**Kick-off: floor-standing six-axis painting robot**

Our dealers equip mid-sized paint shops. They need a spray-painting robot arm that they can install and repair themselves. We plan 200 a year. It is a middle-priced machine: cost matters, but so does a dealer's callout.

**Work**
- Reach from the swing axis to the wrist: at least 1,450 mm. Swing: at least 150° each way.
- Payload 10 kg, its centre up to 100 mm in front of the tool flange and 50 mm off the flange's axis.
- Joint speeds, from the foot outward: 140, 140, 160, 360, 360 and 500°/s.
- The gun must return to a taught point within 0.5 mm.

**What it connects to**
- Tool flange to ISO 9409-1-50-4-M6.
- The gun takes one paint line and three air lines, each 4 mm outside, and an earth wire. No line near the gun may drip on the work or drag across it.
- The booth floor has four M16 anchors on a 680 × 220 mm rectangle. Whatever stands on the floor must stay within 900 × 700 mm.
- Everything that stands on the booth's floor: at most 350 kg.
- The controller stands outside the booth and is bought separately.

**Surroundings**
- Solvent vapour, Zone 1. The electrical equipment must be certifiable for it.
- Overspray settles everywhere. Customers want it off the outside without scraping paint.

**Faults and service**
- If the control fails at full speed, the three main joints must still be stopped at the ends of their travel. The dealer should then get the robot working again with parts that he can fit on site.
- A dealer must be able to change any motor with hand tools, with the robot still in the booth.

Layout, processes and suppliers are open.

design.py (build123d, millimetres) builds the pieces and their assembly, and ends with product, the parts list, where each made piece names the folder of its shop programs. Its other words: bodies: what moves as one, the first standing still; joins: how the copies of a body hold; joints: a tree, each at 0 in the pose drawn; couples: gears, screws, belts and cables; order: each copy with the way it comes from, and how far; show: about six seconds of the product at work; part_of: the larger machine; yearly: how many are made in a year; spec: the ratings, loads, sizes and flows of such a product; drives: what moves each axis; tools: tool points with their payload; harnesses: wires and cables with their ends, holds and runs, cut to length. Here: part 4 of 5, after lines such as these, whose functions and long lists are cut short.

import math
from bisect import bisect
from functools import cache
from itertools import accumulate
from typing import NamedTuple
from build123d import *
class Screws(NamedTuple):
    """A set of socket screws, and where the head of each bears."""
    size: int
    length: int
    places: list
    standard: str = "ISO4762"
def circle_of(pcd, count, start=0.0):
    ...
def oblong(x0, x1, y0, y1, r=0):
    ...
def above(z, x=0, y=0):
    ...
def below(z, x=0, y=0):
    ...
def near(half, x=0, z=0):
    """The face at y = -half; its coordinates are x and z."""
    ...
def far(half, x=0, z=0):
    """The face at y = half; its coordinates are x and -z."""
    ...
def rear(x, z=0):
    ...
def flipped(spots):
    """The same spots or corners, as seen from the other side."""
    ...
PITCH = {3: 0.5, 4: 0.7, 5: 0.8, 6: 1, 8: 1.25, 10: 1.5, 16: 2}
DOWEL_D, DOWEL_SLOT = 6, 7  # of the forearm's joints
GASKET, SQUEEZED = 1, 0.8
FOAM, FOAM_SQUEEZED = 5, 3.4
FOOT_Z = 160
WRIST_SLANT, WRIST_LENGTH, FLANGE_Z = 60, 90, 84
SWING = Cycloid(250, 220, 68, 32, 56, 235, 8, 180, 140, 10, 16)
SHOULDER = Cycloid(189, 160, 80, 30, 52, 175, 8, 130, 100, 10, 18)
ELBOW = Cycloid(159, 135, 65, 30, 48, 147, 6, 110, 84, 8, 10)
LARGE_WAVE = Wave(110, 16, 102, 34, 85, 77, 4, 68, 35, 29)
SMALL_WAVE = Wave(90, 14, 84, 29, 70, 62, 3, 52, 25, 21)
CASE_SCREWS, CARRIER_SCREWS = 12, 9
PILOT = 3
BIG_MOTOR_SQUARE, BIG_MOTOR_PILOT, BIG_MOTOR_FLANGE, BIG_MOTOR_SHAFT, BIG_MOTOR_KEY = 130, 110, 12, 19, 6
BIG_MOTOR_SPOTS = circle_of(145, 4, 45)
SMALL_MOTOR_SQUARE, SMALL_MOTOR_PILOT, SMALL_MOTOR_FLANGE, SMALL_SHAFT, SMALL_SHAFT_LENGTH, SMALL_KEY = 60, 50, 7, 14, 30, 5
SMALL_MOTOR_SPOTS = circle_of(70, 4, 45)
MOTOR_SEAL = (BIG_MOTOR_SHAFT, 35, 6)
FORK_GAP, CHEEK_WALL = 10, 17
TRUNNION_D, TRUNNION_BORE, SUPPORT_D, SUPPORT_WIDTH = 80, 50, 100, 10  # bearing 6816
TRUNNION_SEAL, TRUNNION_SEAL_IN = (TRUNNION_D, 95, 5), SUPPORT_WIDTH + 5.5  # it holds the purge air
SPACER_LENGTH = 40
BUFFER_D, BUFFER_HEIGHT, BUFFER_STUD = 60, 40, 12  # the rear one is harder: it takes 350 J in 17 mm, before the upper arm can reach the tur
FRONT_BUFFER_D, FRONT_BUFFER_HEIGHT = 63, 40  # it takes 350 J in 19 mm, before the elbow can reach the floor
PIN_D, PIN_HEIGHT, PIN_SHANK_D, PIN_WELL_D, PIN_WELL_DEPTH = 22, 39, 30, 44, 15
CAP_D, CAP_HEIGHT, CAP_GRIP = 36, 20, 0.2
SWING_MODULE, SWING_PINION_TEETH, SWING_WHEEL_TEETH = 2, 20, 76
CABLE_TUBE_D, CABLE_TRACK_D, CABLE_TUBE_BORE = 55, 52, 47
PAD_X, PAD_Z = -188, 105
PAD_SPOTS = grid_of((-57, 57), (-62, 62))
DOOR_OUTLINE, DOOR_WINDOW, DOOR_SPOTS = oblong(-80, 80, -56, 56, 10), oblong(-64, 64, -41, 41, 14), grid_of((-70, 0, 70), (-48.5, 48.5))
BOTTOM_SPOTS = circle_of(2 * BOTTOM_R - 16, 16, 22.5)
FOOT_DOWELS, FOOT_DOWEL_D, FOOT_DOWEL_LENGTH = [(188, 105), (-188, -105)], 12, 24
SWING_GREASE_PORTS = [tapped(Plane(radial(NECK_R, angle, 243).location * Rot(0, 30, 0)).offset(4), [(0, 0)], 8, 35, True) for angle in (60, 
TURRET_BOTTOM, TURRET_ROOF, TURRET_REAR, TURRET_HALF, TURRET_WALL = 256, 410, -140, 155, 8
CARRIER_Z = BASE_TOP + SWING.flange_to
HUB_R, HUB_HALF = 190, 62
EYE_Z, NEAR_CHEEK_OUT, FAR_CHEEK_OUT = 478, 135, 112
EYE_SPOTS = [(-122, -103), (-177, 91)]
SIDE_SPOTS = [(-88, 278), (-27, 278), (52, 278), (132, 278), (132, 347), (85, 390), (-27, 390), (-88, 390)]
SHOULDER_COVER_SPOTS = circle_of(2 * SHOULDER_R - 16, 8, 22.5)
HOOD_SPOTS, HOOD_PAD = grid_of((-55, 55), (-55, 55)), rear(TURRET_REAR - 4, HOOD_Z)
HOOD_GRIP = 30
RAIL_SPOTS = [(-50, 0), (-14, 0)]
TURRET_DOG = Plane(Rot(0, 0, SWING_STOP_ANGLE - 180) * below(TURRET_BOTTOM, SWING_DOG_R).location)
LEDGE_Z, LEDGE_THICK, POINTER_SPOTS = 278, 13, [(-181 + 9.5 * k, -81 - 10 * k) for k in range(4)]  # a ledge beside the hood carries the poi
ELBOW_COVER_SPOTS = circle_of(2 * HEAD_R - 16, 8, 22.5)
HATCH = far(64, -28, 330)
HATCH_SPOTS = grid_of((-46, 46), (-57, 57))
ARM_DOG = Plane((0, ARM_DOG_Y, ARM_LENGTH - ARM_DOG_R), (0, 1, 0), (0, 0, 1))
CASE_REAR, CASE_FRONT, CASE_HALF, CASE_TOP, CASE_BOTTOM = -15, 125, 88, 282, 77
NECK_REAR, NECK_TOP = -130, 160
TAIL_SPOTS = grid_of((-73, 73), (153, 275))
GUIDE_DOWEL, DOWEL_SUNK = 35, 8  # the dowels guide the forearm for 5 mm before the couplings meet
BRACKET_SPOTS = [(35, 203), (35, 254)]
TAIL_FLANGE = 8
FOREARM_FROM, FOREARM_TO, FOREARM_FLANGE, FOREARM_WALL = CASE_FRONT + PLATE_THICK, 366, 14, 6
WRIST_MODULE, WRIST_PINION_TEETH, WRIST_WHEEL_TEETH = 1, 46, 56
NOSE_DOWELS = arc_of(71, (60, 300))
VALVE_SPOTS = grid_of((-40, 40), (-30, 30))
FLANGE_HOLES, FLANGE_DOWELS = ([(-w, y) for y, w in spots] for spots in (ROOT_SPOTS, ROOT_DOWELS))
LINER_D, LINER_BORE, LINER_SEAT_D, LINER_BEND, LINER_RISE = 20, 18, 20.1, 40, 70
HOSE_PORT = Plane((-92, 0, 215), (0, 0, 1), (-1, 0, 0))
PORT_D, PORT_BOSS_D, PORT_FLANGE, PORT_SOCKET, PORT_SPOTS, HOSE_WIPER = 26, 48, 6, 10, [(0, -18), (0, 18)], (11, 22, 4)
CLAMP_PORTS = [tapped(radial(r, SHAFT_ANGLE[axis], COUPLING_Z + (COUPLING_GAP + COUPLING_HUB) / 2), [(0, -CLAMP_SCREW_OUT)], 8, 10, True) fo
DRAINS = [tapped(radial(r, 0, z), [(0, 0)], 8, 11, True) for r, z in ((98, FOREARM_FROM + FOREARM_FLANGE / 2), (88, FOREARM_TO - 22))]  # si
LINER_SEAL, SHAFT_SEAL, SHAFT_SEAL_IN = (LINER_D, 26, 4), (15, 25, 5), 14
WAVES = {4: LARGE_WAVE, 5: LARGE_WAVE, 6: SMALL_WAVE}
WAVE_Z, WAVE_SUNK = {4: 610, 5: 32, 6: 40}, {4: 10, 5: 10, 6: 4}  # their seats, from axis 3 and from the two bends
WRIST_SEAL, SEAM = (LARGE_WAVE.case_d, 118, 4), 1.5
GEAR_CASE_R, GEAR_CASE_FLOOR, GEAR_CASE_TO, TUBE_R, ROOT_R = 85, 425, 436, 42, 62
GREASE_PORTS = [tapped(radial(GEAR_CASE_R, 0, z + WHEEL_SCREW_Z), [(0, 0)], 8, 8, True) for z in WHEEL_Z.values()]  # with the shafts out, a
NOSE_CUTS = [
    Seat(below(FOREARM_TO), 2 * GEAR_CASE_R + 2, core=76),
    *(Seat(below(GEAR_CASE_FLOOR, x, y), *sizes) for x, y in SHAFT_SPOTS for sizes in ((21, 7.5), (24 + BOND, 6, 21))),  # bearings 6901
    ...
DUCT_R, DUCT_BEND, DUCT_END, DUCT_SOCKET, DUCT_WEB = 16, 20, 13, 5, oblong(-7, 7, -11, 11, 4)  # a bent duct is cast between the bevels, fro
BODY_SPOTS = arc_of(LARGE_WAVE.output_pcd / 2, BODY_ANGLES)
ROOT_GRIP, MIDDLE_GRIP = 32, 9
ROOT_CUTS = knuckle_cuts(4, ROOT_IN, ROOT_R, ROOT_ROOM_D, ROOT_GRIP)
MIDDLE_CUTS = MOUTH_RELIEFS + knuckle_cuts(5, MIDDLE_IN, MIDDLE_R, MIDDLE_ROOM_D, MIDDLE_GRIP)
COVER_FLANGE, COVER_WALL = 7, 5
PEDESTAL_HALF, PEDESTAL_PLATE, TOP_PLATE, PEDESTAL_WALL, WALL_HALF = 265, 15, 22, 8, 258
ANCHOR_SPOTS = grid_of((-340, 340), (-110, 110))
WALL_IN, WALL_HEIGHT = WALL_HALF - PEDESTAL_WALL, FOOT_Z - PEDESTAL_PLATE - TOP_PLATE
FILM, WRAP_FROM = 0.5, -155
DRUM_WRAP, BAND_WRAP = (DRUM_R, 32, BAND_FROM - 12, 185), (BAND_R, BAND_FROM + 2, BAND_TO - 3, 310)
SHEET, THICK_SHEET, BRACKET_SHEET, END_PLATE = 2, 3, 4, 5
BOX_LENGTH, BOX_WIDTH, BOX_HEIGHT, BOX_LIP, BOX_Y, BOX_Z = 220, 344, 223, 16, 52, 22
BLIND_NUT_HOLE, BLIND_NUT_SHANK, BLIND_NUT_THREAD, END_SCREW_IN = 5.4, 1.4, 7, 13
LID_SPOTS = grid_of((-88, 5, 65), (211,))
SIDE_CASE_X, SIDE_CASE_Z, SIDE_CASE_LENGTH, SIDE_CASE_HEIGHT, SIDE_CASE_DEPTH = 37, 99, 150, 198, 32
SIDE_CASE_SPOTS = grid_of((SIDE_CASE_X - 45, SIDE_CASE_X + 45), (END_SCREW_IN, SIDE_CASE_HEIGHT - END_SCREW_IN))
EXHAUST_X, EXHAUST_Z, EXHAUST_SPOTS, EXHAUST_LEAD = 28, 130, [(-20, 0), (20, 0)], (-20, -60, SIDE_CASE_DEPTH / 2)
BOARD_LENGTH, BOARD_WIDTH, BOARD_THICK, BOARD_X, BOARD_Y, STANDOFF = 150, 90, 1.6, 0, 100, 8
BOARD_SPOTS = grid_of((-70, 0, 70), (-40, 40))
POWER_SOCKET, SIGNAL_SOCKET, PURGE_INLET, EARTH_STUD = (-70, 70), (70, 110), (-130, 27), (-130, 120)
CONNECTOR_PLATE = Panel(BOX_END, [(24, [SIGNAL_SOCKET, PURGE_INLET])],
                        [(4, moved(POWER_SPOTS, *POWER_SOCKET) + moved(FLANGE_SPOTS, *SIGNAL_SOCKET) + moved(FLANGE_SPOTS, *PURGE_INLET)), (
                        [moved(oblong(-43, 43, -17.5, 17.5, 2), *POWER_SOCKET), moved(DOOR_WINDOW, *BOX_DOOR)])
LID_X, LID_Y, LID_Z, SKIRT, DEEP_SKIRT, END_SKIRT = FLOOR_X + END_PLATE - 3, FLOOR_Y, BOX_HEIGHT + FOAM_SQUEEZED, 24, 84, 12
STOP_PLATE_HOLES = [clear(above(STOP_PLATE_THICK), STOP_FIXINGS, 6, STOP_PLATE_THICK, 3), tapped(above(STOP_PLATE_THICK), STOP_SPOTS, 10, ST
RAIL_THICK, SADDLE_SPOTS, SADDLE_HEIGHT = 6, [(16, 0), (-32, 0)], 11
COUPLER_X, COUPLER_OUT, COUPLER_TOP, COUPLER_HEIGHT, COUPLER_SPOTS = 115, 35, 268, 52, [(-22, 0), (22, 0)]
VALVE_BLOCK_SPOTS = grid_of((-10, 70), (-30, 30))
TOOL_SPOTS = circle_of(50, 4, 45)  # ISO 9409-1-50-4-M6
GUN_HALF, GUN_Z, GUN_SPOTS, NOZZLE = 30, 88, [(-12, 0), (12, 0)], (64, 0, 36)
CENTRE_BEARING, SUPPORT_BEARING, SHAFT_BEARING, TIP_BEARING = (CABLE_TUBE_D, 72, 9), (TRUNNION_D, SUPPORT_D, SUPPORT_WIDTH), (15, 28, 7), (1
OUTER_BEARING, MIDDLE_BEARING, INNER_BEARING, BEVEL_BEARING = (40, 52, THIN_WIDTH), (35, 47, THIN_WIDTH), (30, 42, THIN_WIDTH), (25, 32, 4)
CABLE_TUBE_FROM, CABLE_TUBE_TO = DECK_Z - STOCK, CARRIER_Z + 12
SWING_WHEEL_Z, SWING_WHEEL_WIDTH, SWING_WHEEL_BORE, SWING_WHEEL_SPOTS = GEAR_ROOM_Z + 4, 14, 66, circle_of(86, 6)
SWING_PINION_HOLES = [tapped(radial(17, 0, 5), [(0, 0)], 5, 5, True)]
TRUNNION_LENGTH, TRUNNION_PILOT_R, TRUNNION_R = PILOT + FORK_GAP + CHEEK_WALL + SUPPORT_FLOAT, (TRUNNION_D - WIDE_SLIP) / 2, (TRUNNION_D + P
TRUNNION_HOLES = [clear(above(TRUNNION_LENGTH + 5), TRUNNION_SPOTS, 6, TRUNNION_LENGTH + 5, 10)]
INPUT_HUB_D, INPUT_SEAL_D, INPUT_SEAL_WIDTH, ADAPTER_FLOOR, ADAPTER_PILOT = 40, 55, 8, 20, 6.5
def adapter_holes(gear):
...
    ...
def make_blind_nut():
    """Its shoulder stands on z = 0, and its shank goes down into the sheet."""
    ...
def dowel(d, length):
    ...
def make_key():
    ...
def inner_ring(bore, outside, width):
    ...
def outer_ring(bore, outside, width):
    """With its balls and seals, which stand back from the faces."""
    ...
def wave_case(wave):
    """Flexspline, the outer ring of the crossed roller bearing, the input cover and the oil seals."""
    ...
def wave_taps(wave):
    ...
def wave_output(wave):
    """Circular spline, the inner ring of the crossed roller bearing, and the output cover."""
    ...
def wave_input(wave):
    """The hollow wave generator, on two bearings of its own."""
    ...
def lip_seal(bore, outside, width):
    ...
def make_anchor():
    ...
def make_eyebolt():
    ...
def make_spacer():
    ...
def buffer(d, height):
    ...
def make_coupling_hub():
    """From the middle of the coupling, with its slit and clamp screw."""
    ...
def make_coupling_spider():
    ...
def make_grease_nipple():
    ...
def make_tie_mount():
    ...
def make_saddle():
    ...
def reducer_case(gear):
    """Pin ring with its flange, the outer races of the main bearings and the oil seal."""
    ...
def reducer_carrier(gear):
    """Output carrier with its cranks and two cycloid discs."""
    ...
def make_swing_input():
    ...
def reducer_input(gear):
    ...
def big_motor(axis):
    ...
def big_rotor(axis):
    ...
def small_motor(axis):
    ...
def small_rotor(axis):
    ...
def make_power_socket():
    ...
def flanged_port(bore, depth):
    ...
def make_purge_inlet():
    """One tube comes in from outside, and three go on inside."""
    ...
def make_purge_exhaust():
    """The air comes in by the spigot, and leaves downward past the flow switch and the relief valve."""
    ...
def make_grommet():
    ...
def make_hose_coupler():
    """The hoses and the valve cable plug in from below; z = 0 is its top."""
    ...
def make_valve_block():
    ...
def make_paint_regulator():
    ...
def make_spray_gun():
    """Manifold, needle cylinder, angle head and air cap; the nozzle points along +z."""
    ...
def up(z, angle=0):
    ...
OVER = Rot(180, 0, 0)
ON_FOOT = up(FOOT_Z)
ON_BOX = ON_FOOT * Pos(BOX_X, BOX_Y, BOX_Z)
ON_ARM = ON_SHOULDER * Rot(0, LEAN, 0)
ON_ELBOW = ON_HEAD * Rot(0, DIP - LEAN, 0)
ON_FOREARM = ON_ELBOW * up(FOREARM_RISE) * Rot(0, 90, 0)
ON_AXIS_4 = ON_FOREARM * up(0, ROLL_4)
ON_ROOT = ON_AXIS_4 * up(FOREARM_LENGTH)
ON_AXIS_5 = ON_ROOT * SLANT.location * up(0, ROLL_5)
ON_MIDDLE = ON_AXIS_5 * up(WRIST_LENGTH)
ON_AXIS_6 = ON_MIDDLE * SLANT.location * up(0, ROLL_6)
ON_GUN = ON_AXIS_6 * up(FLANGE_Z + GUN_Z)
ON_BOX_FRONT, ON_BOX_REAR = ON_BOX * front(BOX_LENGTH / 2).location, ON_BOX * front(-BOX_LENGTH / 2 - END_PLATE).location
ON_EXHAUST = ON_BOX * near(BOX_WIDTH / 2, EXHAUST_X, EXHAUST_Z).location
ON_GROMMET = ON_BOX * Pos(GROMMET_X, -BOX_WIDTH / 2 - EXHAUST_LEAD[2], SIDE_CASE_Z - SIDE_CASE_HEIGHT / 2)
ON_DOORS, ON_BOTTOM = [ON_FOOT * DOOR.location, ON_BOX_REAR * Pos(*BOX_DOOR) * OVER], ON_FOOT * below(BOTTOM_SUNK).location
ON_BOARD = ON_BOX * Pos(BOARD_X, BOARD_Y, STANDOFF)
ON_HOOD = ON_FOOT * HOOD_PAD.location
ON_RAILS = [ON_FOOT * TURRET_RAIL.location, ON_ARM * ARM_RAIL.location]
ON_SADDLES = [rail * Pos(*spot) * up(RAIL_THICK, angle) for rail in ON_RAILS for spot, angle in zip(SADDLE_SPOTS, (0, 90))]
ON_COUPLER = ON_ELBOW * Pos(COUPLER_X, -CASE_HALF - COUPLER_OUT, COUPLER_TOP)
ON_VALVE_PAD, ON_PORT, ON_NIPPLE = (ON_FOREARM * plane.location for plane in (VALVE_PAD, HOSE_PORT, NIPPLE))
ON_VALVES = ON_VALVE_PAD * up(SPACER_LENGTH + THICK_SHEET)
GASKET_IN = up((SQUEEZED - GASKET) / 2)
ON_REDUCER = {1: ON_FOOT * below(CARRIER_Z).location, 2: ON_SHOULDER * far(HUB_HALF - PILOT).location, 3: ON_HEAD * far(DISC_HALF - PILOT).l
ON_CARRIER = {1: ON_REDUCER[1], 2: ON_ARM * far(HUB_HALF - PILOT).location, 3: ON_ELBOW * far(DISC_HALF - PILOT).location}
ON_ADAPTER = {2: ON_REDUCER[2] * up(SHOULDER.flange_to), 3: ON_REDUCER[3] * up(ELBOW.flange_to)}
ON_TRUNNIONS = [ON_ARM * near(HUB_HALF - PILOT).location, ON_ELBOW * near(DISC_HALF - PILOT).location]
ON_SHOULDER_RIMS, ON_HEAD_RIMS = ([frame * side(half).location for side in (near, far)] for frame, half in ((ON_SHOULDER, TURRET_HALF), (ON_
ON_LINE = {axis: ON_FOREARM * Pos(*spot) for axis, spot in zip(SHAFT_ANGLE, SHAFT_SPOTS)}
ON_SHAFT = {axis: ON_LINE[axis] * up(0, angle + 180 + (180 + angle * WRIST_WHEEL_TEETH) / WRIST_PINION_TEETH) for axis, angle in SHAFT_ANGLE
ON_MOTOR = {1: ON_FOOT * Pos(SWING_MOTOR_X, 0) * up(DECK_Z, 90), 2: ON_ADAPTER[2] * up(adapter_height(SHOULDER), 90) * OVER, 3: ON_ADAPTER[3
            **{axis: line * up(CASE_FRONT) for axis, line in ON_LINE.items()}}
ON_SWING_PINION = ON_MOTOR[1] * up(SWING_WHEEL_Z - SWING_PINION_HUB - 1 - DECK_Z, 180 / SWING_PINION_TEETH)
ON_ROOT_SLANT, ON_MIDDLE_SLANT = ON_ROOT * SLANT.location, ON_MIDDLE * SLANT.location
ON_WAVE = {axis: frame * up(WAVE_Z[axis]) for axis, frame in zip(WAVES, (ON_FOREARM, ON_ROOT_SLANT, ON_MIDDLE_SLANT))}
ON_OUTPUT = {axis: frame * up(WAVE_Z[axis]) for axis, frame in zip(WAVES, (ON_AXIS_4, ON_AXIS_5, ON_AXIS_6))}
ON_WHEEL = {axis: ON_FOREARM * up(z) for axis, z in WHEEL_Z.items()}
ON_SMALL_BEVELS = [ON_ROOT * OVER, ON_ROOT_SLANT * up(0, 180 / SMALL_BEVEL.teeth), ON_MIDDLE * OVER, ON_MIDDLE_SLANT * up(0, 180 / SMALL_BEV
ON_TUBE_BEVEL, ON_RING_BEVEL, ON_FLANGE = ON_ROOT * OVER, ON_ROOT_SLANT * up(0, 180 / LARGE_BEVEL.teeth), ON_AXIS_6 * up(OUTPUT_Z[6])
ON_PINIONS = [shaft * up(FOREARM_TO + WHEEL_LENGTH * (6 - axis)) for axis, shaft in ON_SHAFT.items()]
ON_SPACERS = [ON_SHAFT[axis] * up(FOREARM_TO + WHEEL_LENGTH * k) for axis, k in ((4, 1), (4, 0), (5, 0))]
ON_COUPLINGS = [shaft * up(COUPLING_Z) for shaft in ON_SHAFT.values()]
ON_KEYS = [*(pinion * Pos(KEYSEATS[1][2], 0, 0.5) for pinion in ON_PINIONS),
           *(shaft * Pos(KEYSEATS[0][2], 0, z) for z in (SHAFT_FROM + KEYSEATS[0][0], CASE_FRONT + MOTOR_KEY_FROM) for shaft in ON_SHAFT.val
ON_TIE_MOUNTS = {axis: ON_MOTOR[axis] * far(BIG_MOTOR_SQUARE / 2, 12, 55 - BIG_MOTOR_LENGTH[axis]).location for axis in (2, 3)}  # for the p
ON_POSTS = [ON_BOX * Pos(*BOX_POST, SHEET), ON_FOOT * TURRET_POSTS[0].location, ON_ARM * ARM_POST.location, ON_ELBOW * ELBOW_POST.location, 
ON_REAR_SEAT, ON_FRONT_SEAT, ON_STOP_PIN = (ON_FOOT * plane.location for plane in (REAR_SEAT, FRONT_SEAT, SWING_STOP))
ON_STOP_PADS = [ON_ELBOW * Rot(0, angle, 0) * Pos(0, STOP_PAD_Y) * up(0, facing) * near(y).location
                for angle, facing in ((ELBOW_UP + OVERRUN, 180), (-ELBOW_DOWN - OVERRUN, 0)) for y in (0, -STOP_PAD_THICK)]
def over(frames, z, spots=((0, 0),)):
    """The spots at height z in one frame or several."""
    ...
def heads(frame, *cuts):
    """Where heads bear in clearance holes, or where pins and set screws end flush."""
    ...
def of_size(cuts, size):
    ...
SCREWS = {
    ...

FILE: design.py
    "Box screw": Screws(8, 16, over(ON_FOOT * rear(PAD_X, PAD_Z).location, SQUEEZED + END_PLATE, PAD_SPOTS)),
    "Socket screw": Screws(4, 8, over(ON_BOX_REAR * OVER, 4, flipped(CONNECTOR_PLATE.taps[0][1]))),
    "Earth screw": Screws(5, 6, over([ON_BOX_REAR * Pos(*EARTH_STUD, END_PLATE), *heads(ON_VALVES, VALVE_EARTH), *heads(ON_GUN, GUN_EARTH)], 1)),
    "Lid screw": Screws(4, 8, over(ON_BOX * near(BOX_WIDTH / 2).location, SHEET, LID_SPOTS) + over(ON_BOX * far(BOX_WIDTH / 2).location, SHEET, flipped(LID_SPOTS))),
    "Side case screw": Screws(4, 8, over(ON_BOX * far(-BOX_WIDTH / 2).location, SHEET, flipped(SIDE_CASE_SPOTS))),
    "Exhaust screw": Screws(4, 8, over(ON_EXHAUST * OVER, SHEET, EXHAUST_SPOTS)),
    "Bottom screw": Screws(5, 12, over(ON_BOTTOM, SQUEEZED + THICK_SHEET, BOTTOM_SPOTS), "ISO7380"),
    "Door screw": Screws(5, 12, over(ON_DOORS, SQUEEZED + THICK_SHEET, DOOR_SPOTS)),
    "Board screw": Screws(3, 6, over(ON_BOARD, BOARD_THICK, BOARD_SPOTS)),
    "Turret plate screw": Screws(5, 12, over(ON_FOOT * near(TURRET_HALF).location, SQUEEZED + THICK_SHEET, SIDE_SPOTS) + over(ON_FOOT * far(TURRET_HALF).location, SQUEEZED + THICK_SHEET, flipped(SIDE_SPOTS))),
    "Pointer screw": Screws(6, 14, over(ON_FOOT, LEDGE_Z + THICK_SHEET, POINTER_SPOTS)),
    "Hood screw": Screws(6, 40, over(ON_HOOD, SQUEEZED + HOOD_GRIP, HOOD_SPOTS)),
    "Shoulder case screw": Screws(8, 70, heads(ON_ADAPTER[2], adapter_holes(SHOULDER)[0])),
    "Shoulder carrier screw": Screws(10, 80, over(ON_CARRIER[2], SHOULDER.length - SHOULDER.carrier_sink, circle_of(SHOULDER.carrier_pcd, CARRIER_SCREWS))),
    "Shoulder motor screw": Screws(8, 25, over(ON_MOTOR[2] * OVER, BIG_MOTOR_FLANGE, BIG_MOTOR_SPOTS)),
    "Shoulder trunnion screw": Screws(6, 40, heads(ON_TRUNNIONS[0], *TRUNNION_HOLES)),
    "Shoulder cover screw": Screws(5, 16, over(ON_SHOULDER_RIMS, SQUEEZED + COVER_FLANGE, SHOULDER_COVER_SPOTS)),
    "Stop plate screw": Screws(6, 12, heads(ON_ARM * near(HUB_HALF).location, STOP_PLATE_HOLES[0]), "ISO7380"),
    "Hatch screw": Screws(4, 10, over(ON_ARM * HATCH.location, SQUEEZED + SHEET, HATCH_SPOTS)),
    "Elbow case screw": Screws(6, 60, heads(ON_ADAPTER[3], adapter_holes(ELBOW)[0])),
    "Elbow carrier screw": Screws(8, 70, over(ON_CARRIER[3], ELBOW.length - ELBOW.carrier_sink, circle_of(ELBOW.carrier_pcd, CARRIER_SCREWS))),
    "Elbow motor screw": Screws(8, 25, over(ON_MOTOR[3] * OVER, BIG_MOTOR_FLANGE, BIG_MOTOR_SPOTS)),
    "Elbow trunnion screw": Screws(6, 40, heads(ON_TRUNNIONS[1], *TRUNNION_HOLES)),
    "Elbow cover screw": Screws(5, 16, over(ON_HEAD_RIMS, SQUEEZED + COVER_FLANGE, ELBOW_COVER_SPOTS)),
    "Tail screw": Screws(5, 16, over(ON_ELBOW * rear(CASE_REAR).location, SQUEEZED + TAIL_FLANGE, TAIL_SPOTS)),
    "Wrist motor screw": Screws(4, 16, over([ON_MOTOR[axis] * OVER for axis in (4, 5, 6)], SMALL_MOTOR_FLANGE, SMALL_MOTOR_SPOTS)),
    "Forearm screw": Screws(8, 45, over(ON_FOREARM, FOREARM_FROM + FOREARM_FLANGE, FLANGE_HOLES)),
    "Port screw": Screws(4, 14, heads(ON_PORT, *PORT_HOLES)),
    "Gear case screw": Screws(6, 80, heads(ON_FOREARM, *of_size(NOSE_CUTS, 6))),
    "Bracket screw": Screws(6, 12, over(ON_ELBOW * near(CASE_HALF).location, BRACKET_SHEET, BRACKET_SPOTS)),
    "Coupler screw": Screws(5, 12, over(ON_COUPLER, BRACKET_SHEET, COUPLER_SPOTS)),
    "Valve plate screw": Screws(6, 12, over(ON_VALVES, 0, VALVE_SPOTS)),
    "Valve screw": Screws(5, 12, over(ON_VALVES * OVER, THICK_SHEET, VALVE_BLOCK_SPOTS)),
    **{f"{name} ring screw": Screws(wave.screw, length, over(ON_WAVE[axis], wave.case_length, circle_of(wave.case_pcd, CASE_SCREWS)))
       for name, length, (axis, wave) in zip(("Root", "Middle", "Flange"), (25, 25, 20), WAVES.items())},
    "Root body screw": Screws(4, 40, over(ON_OUTPUT[4], LARGE_WAVE.length + ROOT_GRIP, BODY_SPOTS)),
    "Middle body screw": Screws(4, 16, over(ON_OUTPUT[5], LARGE_WAVE.length + MIDDLE_GRIP, BODY_SPOTS)),
    "Flange screw": Screws(3, 12, heads(ON_FLANGE, TOOL_FLANGE_HOLES[0])),
    "Tool screw": Screws(6, 12, over(ON_AXIS_6, FLANGE_Z + THICK_SHEET, TOOL_SPOTS)),
    "Gun screw": Screws(5, 10, over([ON_GUN * side(GUN_HALF).location for side in (near, far)], THICK_SHEET, GUN_SPOTS)),
    "Rail screw": Screws(6, 14, over(ON_RAILS, RAIL_THICK, RAIL_SPOTS)),
    "Saddle screw": Screws(5, 10, over(ON_SADDLES, SADDLE_GRIP)),
}
BLIND_NUTS = [place * up(-2 * SHEET) * OVER for name in ("Lid screw", "Side case screw") for place in SCREWS[name].places]

GREASE_PLUGS = [*heads(ON_FOREARM, *GREASE_PORTS), *over(heads(ON_FOOT, *SWING_GREASE_PORTS), -1), *heads(ON_ADAPTER[2], *adapter_holes(SHOULDER)[2:]), *heads(ON_ADAPTER[3], *adapter_holes(ELBOW)[2:]),
                *heads(ON_ROOT, *ROOT_CUTS[-2:]), *heads(ON_MIDDLE, *MIDDLE_CUTS[-2:])]
ACCESS_PLUGS, DRAIN_PLUGS = heads(ON_FOREARM, *CLAMP_PORTS), heads(ON_FOREARM, *DRAINS)
SET_SCREWS = [place for frames, holes in ((ON_PINIONS, WRIST_PINION_HOLES), ([ON_SWING_PINION], SWING_PINION_HOLES), *(([frame], wheel_holes(axis)) for axis, frame in ON_WHEEL.items()),
                                          ([ON_TUBE_BEVEL], TUBE_BEVEL_HOLES)) for frame in frames for place in heads(frame, *holes)]
SMALL_SET_SCREWS = [place for frames, holes in ((ON_SMALL_BEVELS, SMALL_BEVEL_HOLES), ([ON_RING_BEVEL], RING_BEVEL_HOLES), ([ON_FOREARM * up(TUBE_FROM[4])], OUTER_TUBE_HOLES), ([ON_MIDDLE_SLANT], FLANGE_SHAFT_HOLES))
                    for frame in frames for place in heads(frame, *holes)]
BEARINGS = {
    "Centre bearing": ("ball bearing 6811 C3, 55 x 72 x 9", CENTRE_BEARING, over(ON_FOOT, SWING_WHEEL_Z - 1)),  # both its rings are pressed, so it has the larger clearance
    "Support bearing": ("sealed ball bearing 6816, 80 x 100 x 10", SUPPORT_BEARING, over(ON_TRUNNIONS, TRUNNION_LENGTH - SUPPORT_WIDTH)),
    "Shaft bearing": ("BEARING 6902", SHAFT_BEARING, over(list(ON_LINE.values()), FOREARM_TO - SHAFT_BEARING[2])),
    "Tip bearing": ("BEARING 6901", TIP_BEARING, over(list(ON_LINE.values()), GEAR_CASE_FLOOR)),
    "Outer bearing": ("ball bearing 6808, 40 x 52 x 7", OUTER_BEARING, over(ON_FOREARM, GEAR_CASE_FLOOR)),
    "Middle bearing": ("ball bearing 6807, 35 x 47 x 7", MIDDLE_BEARING, [ON_WHEEL[4], ON_TUBE_BEVEL * up(BEVEL_JOURNAL_Z)]),
    "Inner bearing": ("ball bearing 6806, 30 x 42 x 7", INNER_BEARING, [ON_WHEEL[5]]),
    "Bevel bearing": ("ball bearing 6705, 25 x 32 x 4", BEVEL_BEARING, over(ON_SMALL_BEVELS[:3], BEVEL_BEARING_Z)),
}


def copies(piece, where):
    return [place * piece for place in where]


def screwed(name):
    size, length, where, standard = SCREWS[name]
    return copies((cap_screw if standard == "ISO4762" else button_screw)(size, length), where)


def rings(name, ring):
    return copies(ring(*BEARINGS[name][1]), BEARINGS[name][2])


if __name__ == "__main__":
    assembly = Compound(children=[
        Pos(0, 0, 0) * make_floor_plate(),  # Floor plate-1
        *copies(make_pedestal_side(), [up(PEDESTAL_PLATE, 90 * k) * near(WALL_IN).location for k in (0, 1, 3)]),  # Pedestal side
        *copies(make_pedestal_gusset(), [Pos(0, WALL_IN - PEDESTAL_WALL) * up(PEDESTAL_PLATE, angle) * near(-PEDESTAL_WALL / 2).location for angle in (0, 180)]),  # Pedestal gusset
        up(FOOT_Z - TOP_PLATE) * make_pedestal_top(),  # Pedestal top-1
        *copies(make_anchor(), places(above(PEDESTAL_PLATE), ANCHOR_SPOTS)),  # Anchor
        ON_FOOT * make_base(),  # Base-1
        ON_FOOT * up(DRUM_WRAP[1], WRAP_FROM) * make_drum_wrap(),  # Drum wrap-1
        ON_FOOT * up(BAND_WRAP[1], WRAP_FROM) * make_band_wrap(),  # Band wrap-1
        *copies(dowel(FOOT_DOWEL_D, FOOT_DOWEL_LENGTH), over(ON_FOOT, -FOOT_DOWEL_LENGTH / 2, FOOT_DOWELS)),  # Foot dowel
        ON_BOTTOM * GASKET_IN * make_bottom_gasket(),  # Bottom gasket-1
        ON_BOTTOM * up(SQUEEZED) * make_bottom_cover(),  # Bottom cover-1
        *copies(make_door_gasket(), [door * GASKET_IN for door in ON_DOORS]),  # Door gasket
        *copies(make_base_door(), over(ON_DOORS, SQUEEZED)),  # Base door
        ON_FOOT * up(CABLE_TUBE_FROM) * make_cable_tube(),  # Cable tube-1
        *copies(make_tube_bush(), [ON_FOOT * below(CABLE_TUBE_FROM).location, ON_FOOT * up(CABLE_TUBE_TO)]),  # Tube bush
        ON_FOOT * rear(PAD_X, PAD_Z).location * GASKET_IN * make_box_gasket(),  # Box gasket-1
        ON_BOX * make_box_body(),  # Box body-1
        ON_BOX_FRONT * make_box_front(),  # Box front-1
        ON_BOX_REAR * make_connector_plate(),  # Connector plate-1
        ON_BOX * up(BOX_HEIGHT + (FOAM_SQUEEZED - FOAM) / 2) * make_lid_gasket(),  # Lid gasket-1
        ON_BOX * below(LID_Z + SHEET).location * make_box_lid(),  # Box lid-1
        ON_BOX * up(LID_Z + SHEET) * make_zero_plate(),  # Zero plate-1
        *copies(make_blind_nut(), BLIND_NUTS),  # Blind nut
        ON_BOX * far(-BOX_WIDTH / 2 - SIDE_CASE_DEPTH, SIDE_CASE_X, SIDE_CASE_Z).location * make_side_case(),  # Side case-1
        ON_EXHAUST * make_purge_exhaust(),  # Purge exhaust-1
        ON_GROMMET * make_grommet(),  # Grommet-1
        ON_BOX_REAR * Pos(*POWER_SOCKET) * make_power_socket(),  # Power socket-1
        ON_BOX_REAR * Pos(*SIGNAL_SOCKET) * flanged_port(17, 12),  # Signal socket-1
        ON_BOX_REAR * Pos(*PURGE_INLET) * make_purge_inlet(),  # Purge inlet-1
        *copies(turned(oblong(1.5, 2.1, 0, STANDOFF)), over(ON_BOARD, -STANDOFF, BOARD_SPOTS)),  # Standoff
        ON_BOARD * make_encoder_board(),  # Encoder board-1
        ON_REDUCER[1] * reducer_case(SWING),  # Swing case-1
        ON_CARRIER[1] * reducer_carrier(SWING),  # Swing carrier-1
        ON_REDUCER[1] * make_swing_input(),  # Swing input-1
        ON_FOOT * up(SWING_WHEEL_Z) * make_swing_wheel(),  # Swing wheel-1
        ON_SWING_PINION * make_swing_pinion(),  # Swing pinion-1
        ON_MOTOR[1] * big_motor(1),  # Swing motor-1
        ON_MOTOR[1] * up(0, 180 / SWING_PINION_TEETH) * big_rotor(1),  # Swing rotor-1
        ON_MOTOR[1] * up(MOTOR_SEAL[2]) * OVER * lip_seal(*MOTOR_SEAL),  # Motor seal-1
        ON_FOOT * up(CARRIER_Z) * lip_seal(CABLE_TRACK_D, 72, 8),  # Swing seal-1
        ON_FOOT * make_turret(),  # Turret-1
        *copies(make_side_gasket(), [ON_FOOT * near(y).location * GASKET_IN for y in (TURRET_HALF, -TURRET_HALF - SQUEEZED)]),  # Side gasket
        *copies(make_turret_plate(), [ON_FOOT * near(y).location for y in (TURRET_HALF + SQUEEZED, -TURRET_HALF - SQUEEZED - THICK_SHEET)]),  # Turret plate
        ON_HOOD * GASKET_IN * make_hood_gasket(),  # Hood gasket-1
        ON_HOOD * up(SQUEEZED) * make_rear_hood(),  # Rear hood-1
        ON_FOOT * up(LEDGE_Z) * make_pointer_plate(),  # Pointer plate-1
        *copies(make_eyebolt(), [place * up(0, angle) for place, angle in zip(over(ON_FOOT, EYE_Z, EYE_SPOTS), (45, -10))]),  # Eyebolt
        ON_REDUCER[2] * reducer_case(SHOULDER),  # Shoulder case-1
        ON_CARRIER[2] * reducer_carrier(SHOULDER),  # Shoulder carrier-1
        ON_REDUCER[2] * up(0, 90) * reducer_input(SHOULDER),  # Shoulder input-1
        ON_ADAPTER[2] * make_shoulder_adapter(),  # Shoulder adapter-1
        ON_MOTOR[2] * big_motor(2),  # Shoulder motor-1
        ON_MOTOR[2] * big_rotor(2),  # Shoulder rotor-1
        *copies(lip_seal(INPUT_HUB_D, INPUT_SEAL_D, INPUT_SEAL_WIDTH), over([ON_MOTOR[2] * OVER, ON_MOTOR[3] * OVER], -ADAPTER_PILOT - INPUT_SEAL_WIDTH)),  # Input seal
        *copies(make_trunnion(), ON_TRUNNIONS),  # Trunnion
        *copies(lip_seal(*TRUNNION_SEAL), over(ON_TRUNNIONS, PILOT + FORK_GAP + CHEEK_WALL - TRUNNION_SEAL_IN)),  # Trunnion seal
        *copies(make_shoulder_gasket(), [rim * GASKET_IN for rim in ON_SHOULDER_RIMS]),  # Shoulder gasket
        ON_SHOULDER_RIMS[0] * up(SQUEEZED) * make_shoulder_cover(),  # Shoulder cover-1
        ON_SHOULDER_RIMS[1] * up(SQUEEZED) * make_shoulder_motor_cover(),  # Shoulder motor cover-1
        ON_ARM * make_upper_arm(),  # Upper arm-1
        ON_ARM * near(HUB_HALF).location * make_stop_plate(),  # Stop plate-1
        ON_ARM * HATCH.location * GASKET_IN * make_hatch_gasket(),  # Hatch gasket-1
        ON_ARM * HATCH.location * up(SQUEEZED) * make_hatch_plate(),  # Hatch plate-1
        ON_REDUCER[3] * reducer_case(ELBOW),  # Elbow case-1
        ON_CARRIER[3] * reducer_carrier(ELBOW),  # Elbow carrier-1
        ON_REDUCER[3] * up(0, 90) * reducer_input(ELBOW),  # Elbow input-1
        ON_ADAPTER[3] * make_elbow_adapter(),  # Elbow adapter-1
        ON_MOTOR[3] * big_motor(3),  # Elbow motor-1
        ON_MOTOR[3] * big_rotor(3),  # Elbow rotor-1
        *copies(make_elbow_gasket(), [rim * GASKET_IN for rim in ON_HEAD_RIMS]),  # Elbow gasket
        ON_HEAD_RIMS[0] * up(SQUEEZED) * make_elbow_cover(),  # Elbow cover-1
        ON_HEAD_RIMS[1] * up(SQUEEZED) * make_elbow_motor_cover(),  # Elbow motor cover-1
        ON_ELBOW * make_elbow_housing(),  # Elbow housing-1
        ON_ELBOW * rear(CASE_REAR).location * GASKET_IN * make_tail_gasket(),  # Tail gasket-1
        ON_ELBOW * rear(NECK_REAR).location * GASKET_IN * make_neck_gasket(),  # Neck gasket-1
        ON_ELBOW * make_tail_cover(),  # Tail cover-1
        ON_FOREARM * up(CASE_FRONT) * make_wrist_motor_plate(),  # Wrist motor plate-1
        *copies(small_motor(4), [ON_MOTOR[4], ON_MOTOR[5]]),  # Wrist motor
        *copies(small_rotor(4), over([ON_SHAFT[4], ON_SHAFT[5]], CASE_FRONT)),  # Wrist rotor
        ON_MOTOR[6] * small_motor(6),  # Flange motor-1
        ON_SHAFT[6] * up(CASE_FRONT) * small_rotor(6),  # Flange rotor-1
        *copies(lip_seal(*PLATE_SEAL), over(list(ON_LINE.values()), CASE_FRONT + PLATE_PILOT)),  # Plate seal
        *copies(make_coupling_hub(), [*ON_COUPLINGS, *(coupling * OVER for coupling in ON_COUPLINGS)]),  # Coupling hub
        *copies(make_coupling_spider(), ON_COUPLINGS),  # Coupling spider
        *copies(make_drive_shaft(), over(list(ON_SHAFT.values()), SHAFT_FROM)),  # Drive shaft
        *copies(make_key(), ON_KEYS),  # Key
        *copies(make_wrist_pinion(), ON_PINIONS),  # Wrist pinion
        *copies(make_pinion_spacer(), ON_SPACERS),  # Pinion spacer
        *copies(set_screw(5), SET_SCREWS),  # Set screw
        *copies(set_screw(3), SMALL_SET_SCREWS),  # Small set screw
        *copies(set_screw(8), GREASE_PLUGS),  # Grease plug
        ON_FOREARM * make_forearm(),  # Forearm-1
        *copies(set_screw(8), ACCESS_PLUGS),  # Access plug
        *copies(set_screw(8), DRAIN_PLUGS),  # Drain plug
        ON_PORT * make_hose_port(),  # Hose port-1
        ON_PORT * up(PORT_FLANGE - HOSE_WIPER[2]) * lip_seal(*HOSE_WIPER),  # Hose wiper-1
        *copies(dowel(DOWEL_D, GUIDE_DOWEL), over(ON_FOREARM, CASE_FRONT - DOWEL_SUNK, FLANGE_DOWELS)),  # Guide dowel
        *copies(dowel(DOWEL_D, 28), over(ON_FOREARM, FOREARM_TO - DOWEL_SUNK, NOSE_DOWELS)),  # Dowel
        *copies(lip_seal(*SHAFT_SEAL), [line * below(FOREARM_TO - SHAFT_SEAL_IN + SHAFT_SEAL[2]).location for line in ON_LINE.values()]),  # Shaft seal
        ON_FOREARM * make_forearm_tube(),  # Forearm tube-1
        ON_NIPPLE * make_grease_nipple(),  # Grease nipple-1
        ON_WHEEL[4] * make_outer_wheel(),  # Outer wheel-1
        ON_WHEEL[5] * make_middle_wheel(),  # Middle wheel-1
        ON_WHEEL[6] * make_inner_wheel(),  # Inner wheel-1
        ON_FOREARM * up(TUBE_FROM[4]) * make_outer_tube(),  # Outer tube-1
        ON_FOREARM * up(TUBE_FROM[5]) * make_middle_tube(),  # Middle tube-1
        ON_FOREARM * up(TUBE_FROM[6]) * make_inner_tube(),  # Inner tube-1
        ON_ROOT_SLANT * make_idler_tube(),  # Idler tube-1
        ON_MIDDLE_SLANT * make_flange_shaft(),  # Flange shaft-1
        *copies(make_small_bevel(), ON_SMALL_BEVELS),  # Small bevel
        ON_TUBE_BEVEL * make_tube_bevel(),  # Tube bevel-1
        ON_RING_BEVEL * make_ring_bevel(),  # Ring bevel-1
        *copies(make_small_shim(), over(ON_SMALL_BEVELS, BEVEL_BEARING_Z - SHIM)),  # Small shim
        *copies(make_large_shim(), [ON_TUBE_BEVEL * up(BEVEL_JOURNAL_Z - SHIM), ON_RING_BEVEL * up(RING_BEVEL_TO)]),  # Large shim
        *copies(wave_case(LARGE_WAVE), [ON_WAVE[4], ON_WAVE[5]]),  # Wave case
        *copies(wave_output(LARGE_WAVE), [ON_OUTPUT[4], ON_OUTPUT[5]]),  # Wave output
        *copies(wave_input(LARGE_WAVE), [ON_WAVE[4], ON_WAVE[5]]),  # Wave input
        ON_WAVE[6] * wave_case(SMALL_WAVE),  # Small wave case-1
        ON_OUTPUT[6] * wave_output(SMALL_WAVE),  # Small wave output-1
        ON_WAVE[6] * wave_input(SMALL_WAVE),  # Small wave input-1
        *copies(lip_seal(*WRIST_SEAL), [ON_OUTPUT[axis] * up(WAVE_SUNK[axis] + SEAM) for axis in (4, 5)]),  # Wrist seal
        ON_FOREARM * up(HOSE_PORT.origin.Z + LINER_BEND) * make_forearm_liner(),  # Forearm liner-1
        ON_ROOT_SLANT * up(LINER_FROM) * make_root_liner(),  # Root liner-1
        ON_MIDDLE_SLANT * up(LINER_FROM) * make_middle_liner(),  # Middle liner-1
        *copies(lip_seal(*LINER_SEAL), [*over([ON_ROOT, ON_MIDDLE], -DUCT_END), ON_FLANGE]),  # Liner seal
        ON_AXIS_4 * up(OUTPUT_Z[4]) * make_root_hub(),  # Root hub-1
        ON_AXIS_5 * up(OUTPUT_Z[5]) * make_middle_hub(),  # Middle hub-1
        ON_FLANGE * make_tool_flange(),  # Tool flange-1
        ON_ROOT * make_wrist_root(),  # Wrist root-1
        ON_MIDDLE * make_wrist_middle(),  # Wrist middle-1
        *copies(make_gun_bracket(), [ON_AXIS_6 * up(FLANGE_Z, angle) for angle in (0, 180)]),  # Gun bracket
        ON_GUN * make_spray_gun(),  # Spray gun-1
        *copies(make_hose_rail(), ON_RAILS),  # Hose rail
        *copies(make_saddle(), ON_SADDLES),  # Saddle
        *copies(make_tie_mount(), ON_TIE_MOUNTS.values()),  # Tie mount
        ON_ELBOW * near(CASE_HALF).location * make_hose_bracket(),  # Hose bracket-1
        ON_COUPLER * make_hose_coupler(),  # Hose coupler-1
        *copies(make_spacer(), over(ON_VALVE_PAD, 0, VALVE_SPOTS)),  # Spacer
        *copies(make_spacer(), ON_POSTS),  # Cable post
        ON_POSTS[0] * below(-SHEET).location * make_nut(),  # Post nut-1
        ON_VALVE_PAD * up(SPACER_LENGTH) * make_valve_plate(),  # Valve plate-1
        ON_VALVES * make_valve_block(),  # Valve block-1
        ON_VALVES * make_paint_regulator(),  # Paint regulator-1
        ON_REAR_SEAT * buffer(BUFFER_D, BUFFER_HEIGHT),  # Buffer-1
        ON_FRONT_SEAT * buffer(FRONT_BUFFER_D, FRONT_BUFFER_HEIGHT),  # Front buffer-1
        ON_ARM * ARM_DOG.location * make_stop_dog(),  # Stop dog-1
        *copies(make_stop_pad(), ON_STOP_PADS),  # Stop pad
        ON_FOOT * TURRET_DOG.location * make_swing_dog(),  # Swing dog-1
        ON_STOP_PIN * make_stop_pin(),  # Stop pin-1
        ON_STOP_PIN * up(PIN_HEIGHT - CAP_HEIGHT) * make_stop_cap(),  # Stop cap-1
        *rings("Centre bearing", inner_ring),  # Centre bearing inner
        *rings("Centre bearing", outer_ring),  # Centre bearing outer
        *rings("Support bearing", inner_ring),  # Support bearing inner
        *rings("Support bearing", outer_ring),  # Support bearing outer
        *rings("Shaft bearing", inner_ring),  # Shaft bearing inner
        *rings("Shaft bearing", outer_ring),  # Shaft bearing outer
        *rings("Tip bearing", inner_ring),  # Tip bearing inner
        *rings("Tip bearing", outer_ring),  # Tip bearing outer
        *rings("Outer bearing", inner_ring),  # Outer bearing inner
        *rings("Outer bearing", outer_ring),  # Outer bearing outer
        *rings("Middle bearing", inner_ring),  # Middle bearing inner
        *rings("Middle bearing", outer_ring),  # Middle bearing outer
        *rings("Bevel bearing", inner_ring),  # Bevel bearing inner
        *rings("Bevel bearing", outer_ring),  # Bevel bearing outer
        *rings("Inner bearing", inner_ring),  # Inner bearing inner
        *rings("Inner bearing", outer_ring),  # Inner bearing outer
        *screwed("Foot screw"),  # Foot screw
        *screwed("Swing case screw"),  # Swing case screw
        *screwed("Swing carrier screw"),  # Swing carrier screw
        *screwed("Swing wheel screw"),  # Swing wheel screw
        *screwed("Swing motor screw"),  # Swing motor screw
        *screwed("Box screw"),  # Box screw
        *screwed("Socket screw"),  # Socket screw
        *screwed("Earth screw"),  # Earth screw
        *screwed("Lid screw"),  # Lid screw
        *screwed("Side case screw"),  # Side case screw
        *screwed("Exhaust screw"),  # Exhaust screw
        *screwed("Bottom screw"),  # Bottom screw
        *screwed("Door screw"),  # Door screw
        *screwed("Board screw"),  # Board screw
        *screwed("Turret plate screw"),  # Turret plate screw
        *screwed("Pointer screw"),  # Pointer screw
        *screwed("Hood screw"),  # Hood screw
        *screwed("Shoulder case screw"),  # Shoulder case screw
        *screwed("Shoulder carrier screw"),  # Shoulder carrier screw
        *screwed("Shoulder motor screw"),  # Shoulder motor screw
        *screwed("Shoulder trunnion screw"),  # Shoulder trunnion screw
        *screwed("Shoulder cover screw"),  # Shoulder cover screw
        *screwed("Stop plate screw"),  # Stop plate screw
        *screwed("Hatch screw"),  # Hatch screw
        *screwed("Elbow case screw"),  # Elbow case screw
        *screwed("Elbow carrier screw"),  # Elbow carrier screw
        *screwed("Elbow motor screw"),  # Elbow motor screw
        *screwed("Elbow trunnion screw"),  # Elbow trunnion screw
        *screwed("Elbow cover screw"),  # Elbow cover screw
        *screwed("Tail screw"),  # Tail screw
        *screwed("Wrist motor screw"),  # Wrist motor screw
        *screwed("Forearm screw"),  # Forearm screw
        *screwed("Port screw"),  # Port screw
        *screwed("Gear case screw"),  # Gear case screw
        *screwed("Bracket screw"),  # Bracket screw
        *screwed("Coupler screw"),  # Coupler screw
        *screwed("Valve plate screw"),  # Valve plate screw
        *screwed("Valve screw"),  # Valve screw
        *screwed("Root ring screw"),  # Root ring screw
        *screwed("Middle ring screw"),  # Middle ring screw
        *screwed("Flange ring screw"),  # Flange ring screw
        *screwed("Root body screw"),  # Root body screw
        *screwed("Middle body screw"),  # Middle body screw
        *screwed("Flange screw"),  # Flange screw
        *screwed("Tool screw"),  # Tool screw
        *screwed("Gun screw"),  # Gun screw
        *screwed("Rail screw"),  # Rail screw
        *screwed("Saddle screw"),  # Saddle screw
    ])


# ---------------------------------------------------------------- product

def point(frame, x=0, y=0, z=0):
    return [round(v, 3) for v in (frame * Pos(x, y, z)).position]


def way(frame, x=0, y=0, z=1):
    return [round(v, 6) for v in (frame * Pos(x, y, z)).position - frame.position]


def each(*names):
    """Copies: all screws of a set, a copy by its number, or else the first."""
    return [copy for name in names for copy in ([f"{name}-{k + 1}" for k in range(len(SCREWS[name].places))] if name in SCREWS else [name if name[-1].isdigit() else f"{name}-1"])]


def some(name, *numbers):
    return [f"{name}-{k}" for k in numbers]


def made(material, finish, *names, **more):
    return {name: {"folder": name.lower().replace(" ", "_"), "material": material, "finish": finish, **more} for name in names}


def unit(name, finish, grams, threads=None):
    """A bought unit, with the mass of each of its parts."""
    return {part: {"bought": name, "finish": finish, "grams": mass, **({"threads": threads[part]} if part in (threads or {}) else {})} for part, mass in grams.items()}


def thread(plane, spots, size, depth, male=False):
    return [{"male": male, "d": size, "pitch": PITCH[size], "from": point(place), "to": point(place, z=-depth)} for place in places(plane, spots)]


def put(names, frame=Location(), travel=0):
    """A step that comes along the frame's z, from behind if travel is negative."""
    step = {"put": [copy for name in names.split(", ") for copy in ([name] if name[0] == "@" else each(name))]}
    return {**step, "from": way(frame, z=math.copysign(1, travel)), "travel": abs(travel)} if travel else step


def bearing(name, number, frame, travel):
    return put(f"{name} inner-{number}, {name} outer-{number}", frame, travel)


def screw_in(name, *numbers, deep=0):
    """One step for each way that the screws of a set point."""
    steps = {}
    for k, place in enumerate(SCREWS[name].places, 1):
        if k in numbers or not numbers:
            steps.setdefault(tuple(way(place)), []).append(f"{name}-{k}")
    return [{"put": names, "from": list(out), "travel": SCREWS[name].length + 10 + deep} for out, names in steps.items()]


def from_inside_box(name):
    return {"put": each(name), "path": [[0, 30, 0], [0, 0, BOX_HEIGHT + 20]]}


def one_by_one(name):
    return [step for k in range(len(SCREWS[name].places)) for step in screw_in(name, k + 1)]


def pin_in(name, where, *numbers, travel=14):
    return [put(f"{name}-{k}", where[k - 1], travel) for k in numbers]


def screw_pair(k):
    return some("Small set screw", 2 * k - 1, 2 * k)


def screw_pair_in(k):
    return pin_in("Small set screw", SMALL_SET_SCREWS, 2 * k - 1, 2 * k)


def group(name, *steps):
    return {"group": name, "steps": list(steps)}

def hinge(name, on, moves, frame, low=None, high=None):
    return {"name": name, "type": "hinge", "on": on, "moves": moves, "at": point(frame), "axis": way(frame), **({"range": [low, high]} if low else {})}


def fork_steps(name, axis):
    """The drive and the support of a link that stands in its fork."""
    out, k = ON_REDUCER[axis], axis - 1
    return [
        put(f"{name} case, {name} carrier, {name} input", out, 130), *screw_in(f"{name} carrier screw"),
        group(f"{name} adapter".lower(), put(f"{name} adapter"), *pin_in("Grease plug", GREASE_PLUGS, 2 * k + 4, 2 * k + 5)), put(f"@{name} adapter".lower(), out, 90),
        *screw_in(f"{name} case screw"), put(f"Input seal-{k}", out, 40),
        put(f"{name} motor, {name} rotor", out, 60), *screw_in(f"{name} motor screw"), put(f"Tie mount-{k}", ON_TIE_MOUNTS[axis], 10),
        put(f"Trunnion seal-{k}", out, -120), group(f"trunnion {k}", put(f"Trunnion-{k}"), bearing("Support bearing", k, out, 40)), put(f"@trunnion {k}", out, -120), *screw_in(f"{name} trunnion screw"),
    ]


def shaft_steps(axis):
    k, frame = axis - 3, ON_SHAFT[axis]
    return [
        group(f"shaft {axis}", put(f"Drive shaft-{k}"), put(f"Key-{k}", frame * Rot(0, 90, 0), 15), put(f"Wrist pinion-{k}", frame, 80), *pin_in("Set screw", SET_SCREWS, k),
              *(put(spacer, frame, -260) for spacer in SPACERS[axis]), bearing("Shaft bearing", k, frame, -220), bearing("Tip bearing", k, frame, 20)),
        put(f"@shaft {axis}", frame, -80),
    ]


YELLOW, CREAM, PALE, GREY = "#e2c93e paint", "#e4e096 paint", "#ccd3c5 paint", "#868a9c paint"
SWING_RATIO, SHOULDER_RATIO, ELBOW_RATIO, WAVE_RATIO = 32.54, 141, 121, 51
WRIST_MOTORS = {4: ("Wrist motor-1", "Wrist rotor-1"), 5: ("Wrist motor-2", "Wrist rotor-2"), 6: ("Flange motor-1", "Flange rotor-1")}
TUBES = {4: "outer tube", 5: "middle tube", 6: "inner tube"}
PEDESTAL_WALLS = some("Pedestal side", 1, 2, 3) + some("Pedestal gusset", 1, 2)
SPACERS = {4: some("Pinion spacer", 1, 2), 5: ["Pinion spacer-3"], 6: []}
SERVO = "AC servo motor {} 200 V, 3000 rpm rated and {} rpm top, with 24 V brake, thermal sensor and 17-bit absolute encoder"
STRAIN_WAVE = "sealed hollow strain wave reducer size {}, 51:1, {} N m rated and {} peak, with crossed roller bearing"
VALVE_GROUP = "paint valve group with regulator and Ex ia solenoids, 12 V 0.3 W"
SPACER_THREADS = thread(Plane.XY, [(0, 0)], 6, 8, True) + thread(above(SPACER_LENGTH), [(0, 0)], 6, 12)
BUFFER_THREAD = thread(Plane.XY, [(0, 0)], 10, BUFFER_STUD, True)
SPUR_RATIO = -WRIST_WHEEL_TEETH / WRIST_PINION_TEETH
SIDEWAYS, BACKWARD = far(0).location, rear(0).location

PIECES = {
    **made("mild steel S235", GREY, "Floor plate", "Pedestal side", "Pedestal gusset", "Pedestal top"),
    **made("ductile iron", PALE, "Base"),
    **made("PET", "#d9c038 plastic", "Drum wrap", "Band wrap", flexible=True),
    **made("steel DC01", PALE, "Box body", "Box lid", "Side case"),
    **made("mild steel S235", CREAM, "Gun bracket"),
    **made("mild steel S235", PALE, "Box front", "Connector plate", "Hose bracket", "Stop plate", "Hose rail"),
    **made("aluminium 5052-H32", PALE, "Turret plate", "Valve plate", "Base door", "Bottom cover", "Pointer plate", "Zero plate"),
    **made("aluminium 5052-H32", YELLOW, "Hatch plate"),
    **made("aluminium A356", YELLOW, "Turret", "Rear hood", "Shoulder cover", "Shoulder motor cover", "Upper arm", "Elbow cover", "Elbow motor cover", "Tail cover", "Forearm", "Forearm tube", "Wrist root"),
    **made("aluminium A356", PALE, "Elbow housing"),
    **made("aluminium A356", CREAM, "Wrist middle"),
    **made("aluminium 6061-T6", "aluminium", "Shoulder adapter", "Elbow adapter", "Wrist motor plate", "Hose port"),
    **made("steel C45", "blackened steel", "Cable tube", "Trunnion", "Drive shaft", "Outer tube", "Middle tube", "Inner tube", "Idler tube", "Flange shaft", "Root hub", "Middle hub", "Pinion spacer"),
    **made("alloy steel 42CrMo4", "blackened steel", "Stop dog", "Swing dog"),
    **made("structural steel S355", "blackened steel", "Stop pin"),
    **made("spring steel", "steel", "Small shim", "Large shim"),
    **made("stainless steel 304", "stainless steel", "Forearm liner", "Root liner", "Middle liner"),
    **made("acetal (POM)", "white plastic", "Tube bush"),
    **made("rubber", "black rubber", "Stop cap"),  # urethane, 90 Shore A
    **made("rubber", "#d9c038 plastic", "Stop pad"),  # urethane, 95 Shore A
    **made("steel C45", CREAM, "Tool flange"),
    **made("alloy steel 42CrMo4", "steel", "Swing wheel", "Swing pinion", "Wrist pinion", "Outer wheel", "Middle wheel", "Inner wheel", "Small bevel", "Tube bevel", "Ring bevel"),
    **made("rubber FKM", "black rubber", "Box gasket", "Side gasket", "Hood gasket", "Shoulder gasket", "Hatch gasket", "Elbow gasket", "Tail gasket", "Neck gasket", "Door gasket", "Bottom gasket"),
    **made("foam", "black rubber", "Lid gasket"),  # closed cells
    **made("FR4", "green plastic", "Encoder board"),
    **unit("hollow cycloidal reducer 490 N m, 32.54:1, with main bearings", "steel", {"Swing case": 6400, "Swing carrier": 7400, "Swing input": 800}, {
        "Swing case": thread(above(SWING.flange_to), circle_of(SWING.case_pcd, CASE_SCREWS, 15), 8, SWING.flange_to - SWING.flange_from),
        "Swing input": thread(above(CARRIER_Z - SWING_WHEEL_Z - SWING_WHEEL_WIDTH), SWING_WHEEL_SPOTS, 5, 10)}),
    **unit("cycloidal reducer 1000 N m, 141:1, with main bearings", "steel", {"Shoulder case": 5200, "Shoulder carrier": 7000, "Shoulder input": 350}),
    **unit("cycloidal reducer 412 N m, 121:1, with main bearings", "steel", {"Elbow case": 2700, "Elbow carrier": 3600, "Elbow input": 350}),
    **unit(STRAIN_WAVE.format(25, 51, 127), "steel", {"Wave case": 570, "Wave output": 750, "Wave input": 120}, {"Wave output": thread(*wave_taps(LARGE_WAVE)[:4])}),
    **unit(STRAIN_WAVE.format(20, 33, 73), "steel", {"Small wave case": 350, "Small wave output": 485, "Small wave input": 55}, {"Small wave output": thread(*wave_taps(SMALL_WAVE)[:4])}),
    **unit(SERVO.format("2 kW", 5000), "black paint", {"Swing motor": 6200, "Swing rotor": 2200}),
    **unit(SERVO.format("2.5 kW", 5000), "black paint", {"Shoulder motor": 7400, "Shoulder rotor": 2600}),
    **unit(SERVO.format("1 kW", 5000), "black paint", {"Elbow motor": 4500, "Elbow rotor": 1600}),
    **unit(SERVO.format("400 W", 6000), "black paint", {"Wrist motor": 1250, "Wrist rotor": 400}),
    **unit(SERVO.format("200 W", 6000), "black paint", {"Flange motor": 950, "Flange rotor": 300}),
    **{f"{name} {ring}": {"bought": kind, "finish": "steel", "material": "bearing steel 100Cr6"} for name, (kind, _, _) in BEARINGS.items() for ring in ("inner", "outer")},
    **{name: {"bought": f"FKM lip seal {size}", "finish": "black rubber", "material": "rubber FKM"}
       for name, size in (("Swing seal", "52 x 72 x 8"), ("Motor seal", "19 x 35 x 6"), ("Input seal", "40 x 55 x 8"), ("Trunnion seal", "80 x 95 x 5"),
                          ("Plate seal", "14 x 24 x 7"), ("Shaft seal", "15 x 25 x 5"), ("Liner seal", "20 x 26 x 4"), ("Wrist seal", "110 x 118 x 4"))},
    "Hose wiper": {"bought": "FKM wiper ring 11 x 22 x 4", "finish": "black rubber", "material": "rubber FKM"},
    "Coupling hub": {"bought": "slit clamp hub with screw for a backlash-free jaw coupling size 14, bore 14 with keyway", "finish": "aluminium", "grams": 20},
    "Coupling spider": {"bought": "urethane spider for a backlash-free jaw coupling size 14, 92 Shore A, 7.5 N m", "finish": "yellow plastic", "material": "TPU"},
    **unit("sintered bronze vent plug M8", "brass", {"Drain plug": 2}, {"Drain plug": thread(Plane.XY, [(0, 0)], 8, 8, True)}),
    **unit("angled grease nipple DIN 71412 B M8", "zinc steel", {"Grease nipple": 12}, {"Grease nipple": thread(Plane.XY, [(0, 0)], 8, 7, True)}),
    **unit("heavy-duty panel socket with gasket, 40 + PE, 16 A 500 V", "grey paint", {"Power socket": 220}),
    **unit("M23 panel socket with gasket, 19 pins", "nickel", {"Signal socket": 60}),
    **unit("flanged purge air inlet with gasket, for one 8 mm and three 4 mm tubes", "nickel", {"Purge inlet": 60}),
    "Grommet": {"bought": "grommet for a 9 mm hole", "finish": "black rubber", "material": "rubber FKM"},
    **unit("blind self-clinching nut M4", "zinc steel", {"Blind nut": 2}, {"Blind nut": thread(below(-BLIND_NUT_SHANK), [(0, 0)], 4, BLIND_NUT_THREAD)}),
    **unit("purge exhaust unit, Ex ia: 10 mbar relief valve with spark arrestor, flow switch and pressure switch", "aluminium", {"Purge exhaust": 320}, {"Purge exhaust": thread(below(0), EXHAUST_SPOTS, 4, 9)}),
    **unit("earthed metal multi-hose coupler with Ex ia colour valves and cable socket", "black paint", {"Hose coupler": 450}, {"Hose coupler": thread(Plane.XY, COUPLER_SPOTS, 5, 11)}),
    **unit(VALVE_GROUP, "black paint", {"Valve block": 1900}, {"Valve block": thread(below(0), VALVE_BLOCK_SPOTS, 5, 11) + thread(*VALVE_EARTH[:4])}),
    **unit(VALVE_GROUP, "stainless steel", {"Paint regulator": 1100}),
    **unit("automatic spray gun with angle head and swivel fittings, 1.2 mm nozzle", "#1d3f86 paint", {"Spray gun": 750},
           {"Spray gun": thread(near(GUN_HALF), GUN_SPOTS, 5, 10) + thread(far(GUN_HALF), GUN_SPOTS, 5, 10) + thread(*GUN_EARTH[:4])}),
    **unit("eyebolt DIN 580 M10", "zinc steel", {"Eyebolt": 110}, {"Eyebolt": thread(Plane.XY, [(0, 0)], 10, 17, True)}),
    **unit("hexagon spacer M6 x 40, male and female", "zinc steel", {"Spacer": 26}, {"Spacer": SPACER_THREADS}),
    **unit("hexagon tie post M6 x 40", "zinc steel", {"Cable post": 26}, {"Cable post": SPACER_THREADS}),
    **unit("urethane stop buffer 60 x 40, 90 Shore A, on a steel plate, with M10 stud", "black plastic", {"Buffer": 190}, {"Buffer": BUFFER_THREAD}),
    **unit("urethane stop buffer 63 x 40, 80 Shore A, on a steel plate, with M10 stud", "black plastic", {"Front buffer": 210}, {"Front buffer": BUFFER_THREAD}),
    **unit("cable tie saddle for M5", "black plastic", {"Saddle": 7}),
    **unit("self-adhesive cable tie mount 19 x 19, for 105 C", "black plastic", {"Tie mount": 1}),
    "Anchor": {"bought": "floor anchor M16 with nut and washer", "finish": "zinc steel", "grams": 120, "hosted": True, "threads": thread(Plane.XY, [(0, 0)], 16, PEDESTAL_PLATE, True)},
    "Key": {"bought": "parallel key DIN 6885 A 5 x 5 x 16", "finish": "steel", "material": "steel C45"},
    "Standoff": {"bought": "STANDOFF M3x8"}, "Set screw": {"bought": "ISO4026 M5x5"}, "Grease plug": {"bought": "ISO4026 M8x8"}, "Access plug": {"bought": "ISO4026 M8x8"}, "Post nut": {"bought": "ISO4032 M6"},
    "Dowel": {"bought": "ISO2338 6x28"}, "Guide dowel": {"bought": f"ISO2338 6x{GUIDE_DOWEL}"}, "Foot dowel": {"bought": "ISO2338 12x24"}, "Small set screw": {"bought": "ISO4026 M3x3"},
    **{name: {"bought": f"{screws.standard} M{screws.size}x{screws.length}", "finish": "blackened steel"} for name, screws in SCREWS.items()},
}

BODIES = {
    "base": each("Base"),
    "swing wheel": each("Swing input", "Swing wheel", "Swing wheel screw", "Centre bearing outer"),
    "rotor 1": each("Swing rotor", "Swing pinion", "Set screw-4"),
    "turret": each("Turret", "Swing carrier", "Swing carrier screw", "Swing seal", "Side gasket-1", "Side gasket-2", "Turret plate-1", "Turret plate-2", "Turret plate screw", "Hood gasket", "Rear hood", "Hood screw",
                   "Eyebolt-1", "Eyebolt-2", "Shoulder case", "Shoulder adapter", "Shoulder case screw", "Input seal-1", "Shoulder motor", "Shoulder motor screw", "Support bearing outer-1",
                   "Shoulder gasket-1", "Shoulder gasket-2", "Shoulder cover", "Shoulder motor cover", "Shoulder cover screw", "Hose rail-1", "Rail screw-1", "Rail screw-2", *some("Saddle", 1, 2), *some("Saddle screw", 1, 2),
                   "Cable post-2", "Cable post-5", *some("Grease plug", 6, 7), "Buffer", "Front buffer", "Swing dog", "Pointer plate", "Pointer screw", "Cable post-6", "Trunnion seal-1", "Tie mount-1"),
    "rotor 2": each("Shoulder rotor", "Shoulder input"),
    "upper arm": each("Upper arm", "Shoulder carrier", "Shoulder carrier screw", "Trunnion-1", "Shoulder trunnion screw", "Support bearing inner-1", "Stop plate", "Stop plate screw", "Hatch gasket", "Hatch plate", "Hatch screw",
                      "Elbow case", "Elbow adapter", "Elbow case screw", "Input seal-2", "Elbow motor", "Elbow motor screw", "Support bearing outer-2", "Elbow gasket-1", "Elbow gasket-2",
                      "Elbow cover", "Elbow motor cover", "Elbow cover screw", "Hose rail-2", "Rail screw-3", "Rail screw-4", *some("Saddle", 3, 4), *some("Saddle screw", 3, 4), "Cable post-3", *some("Grease plug", 8, 9),
                      "Stop dog", "Trunnion seal-2", "Tie mount-2"),
    "rotor 3": each("Elbow rotor", "Elbow input"),
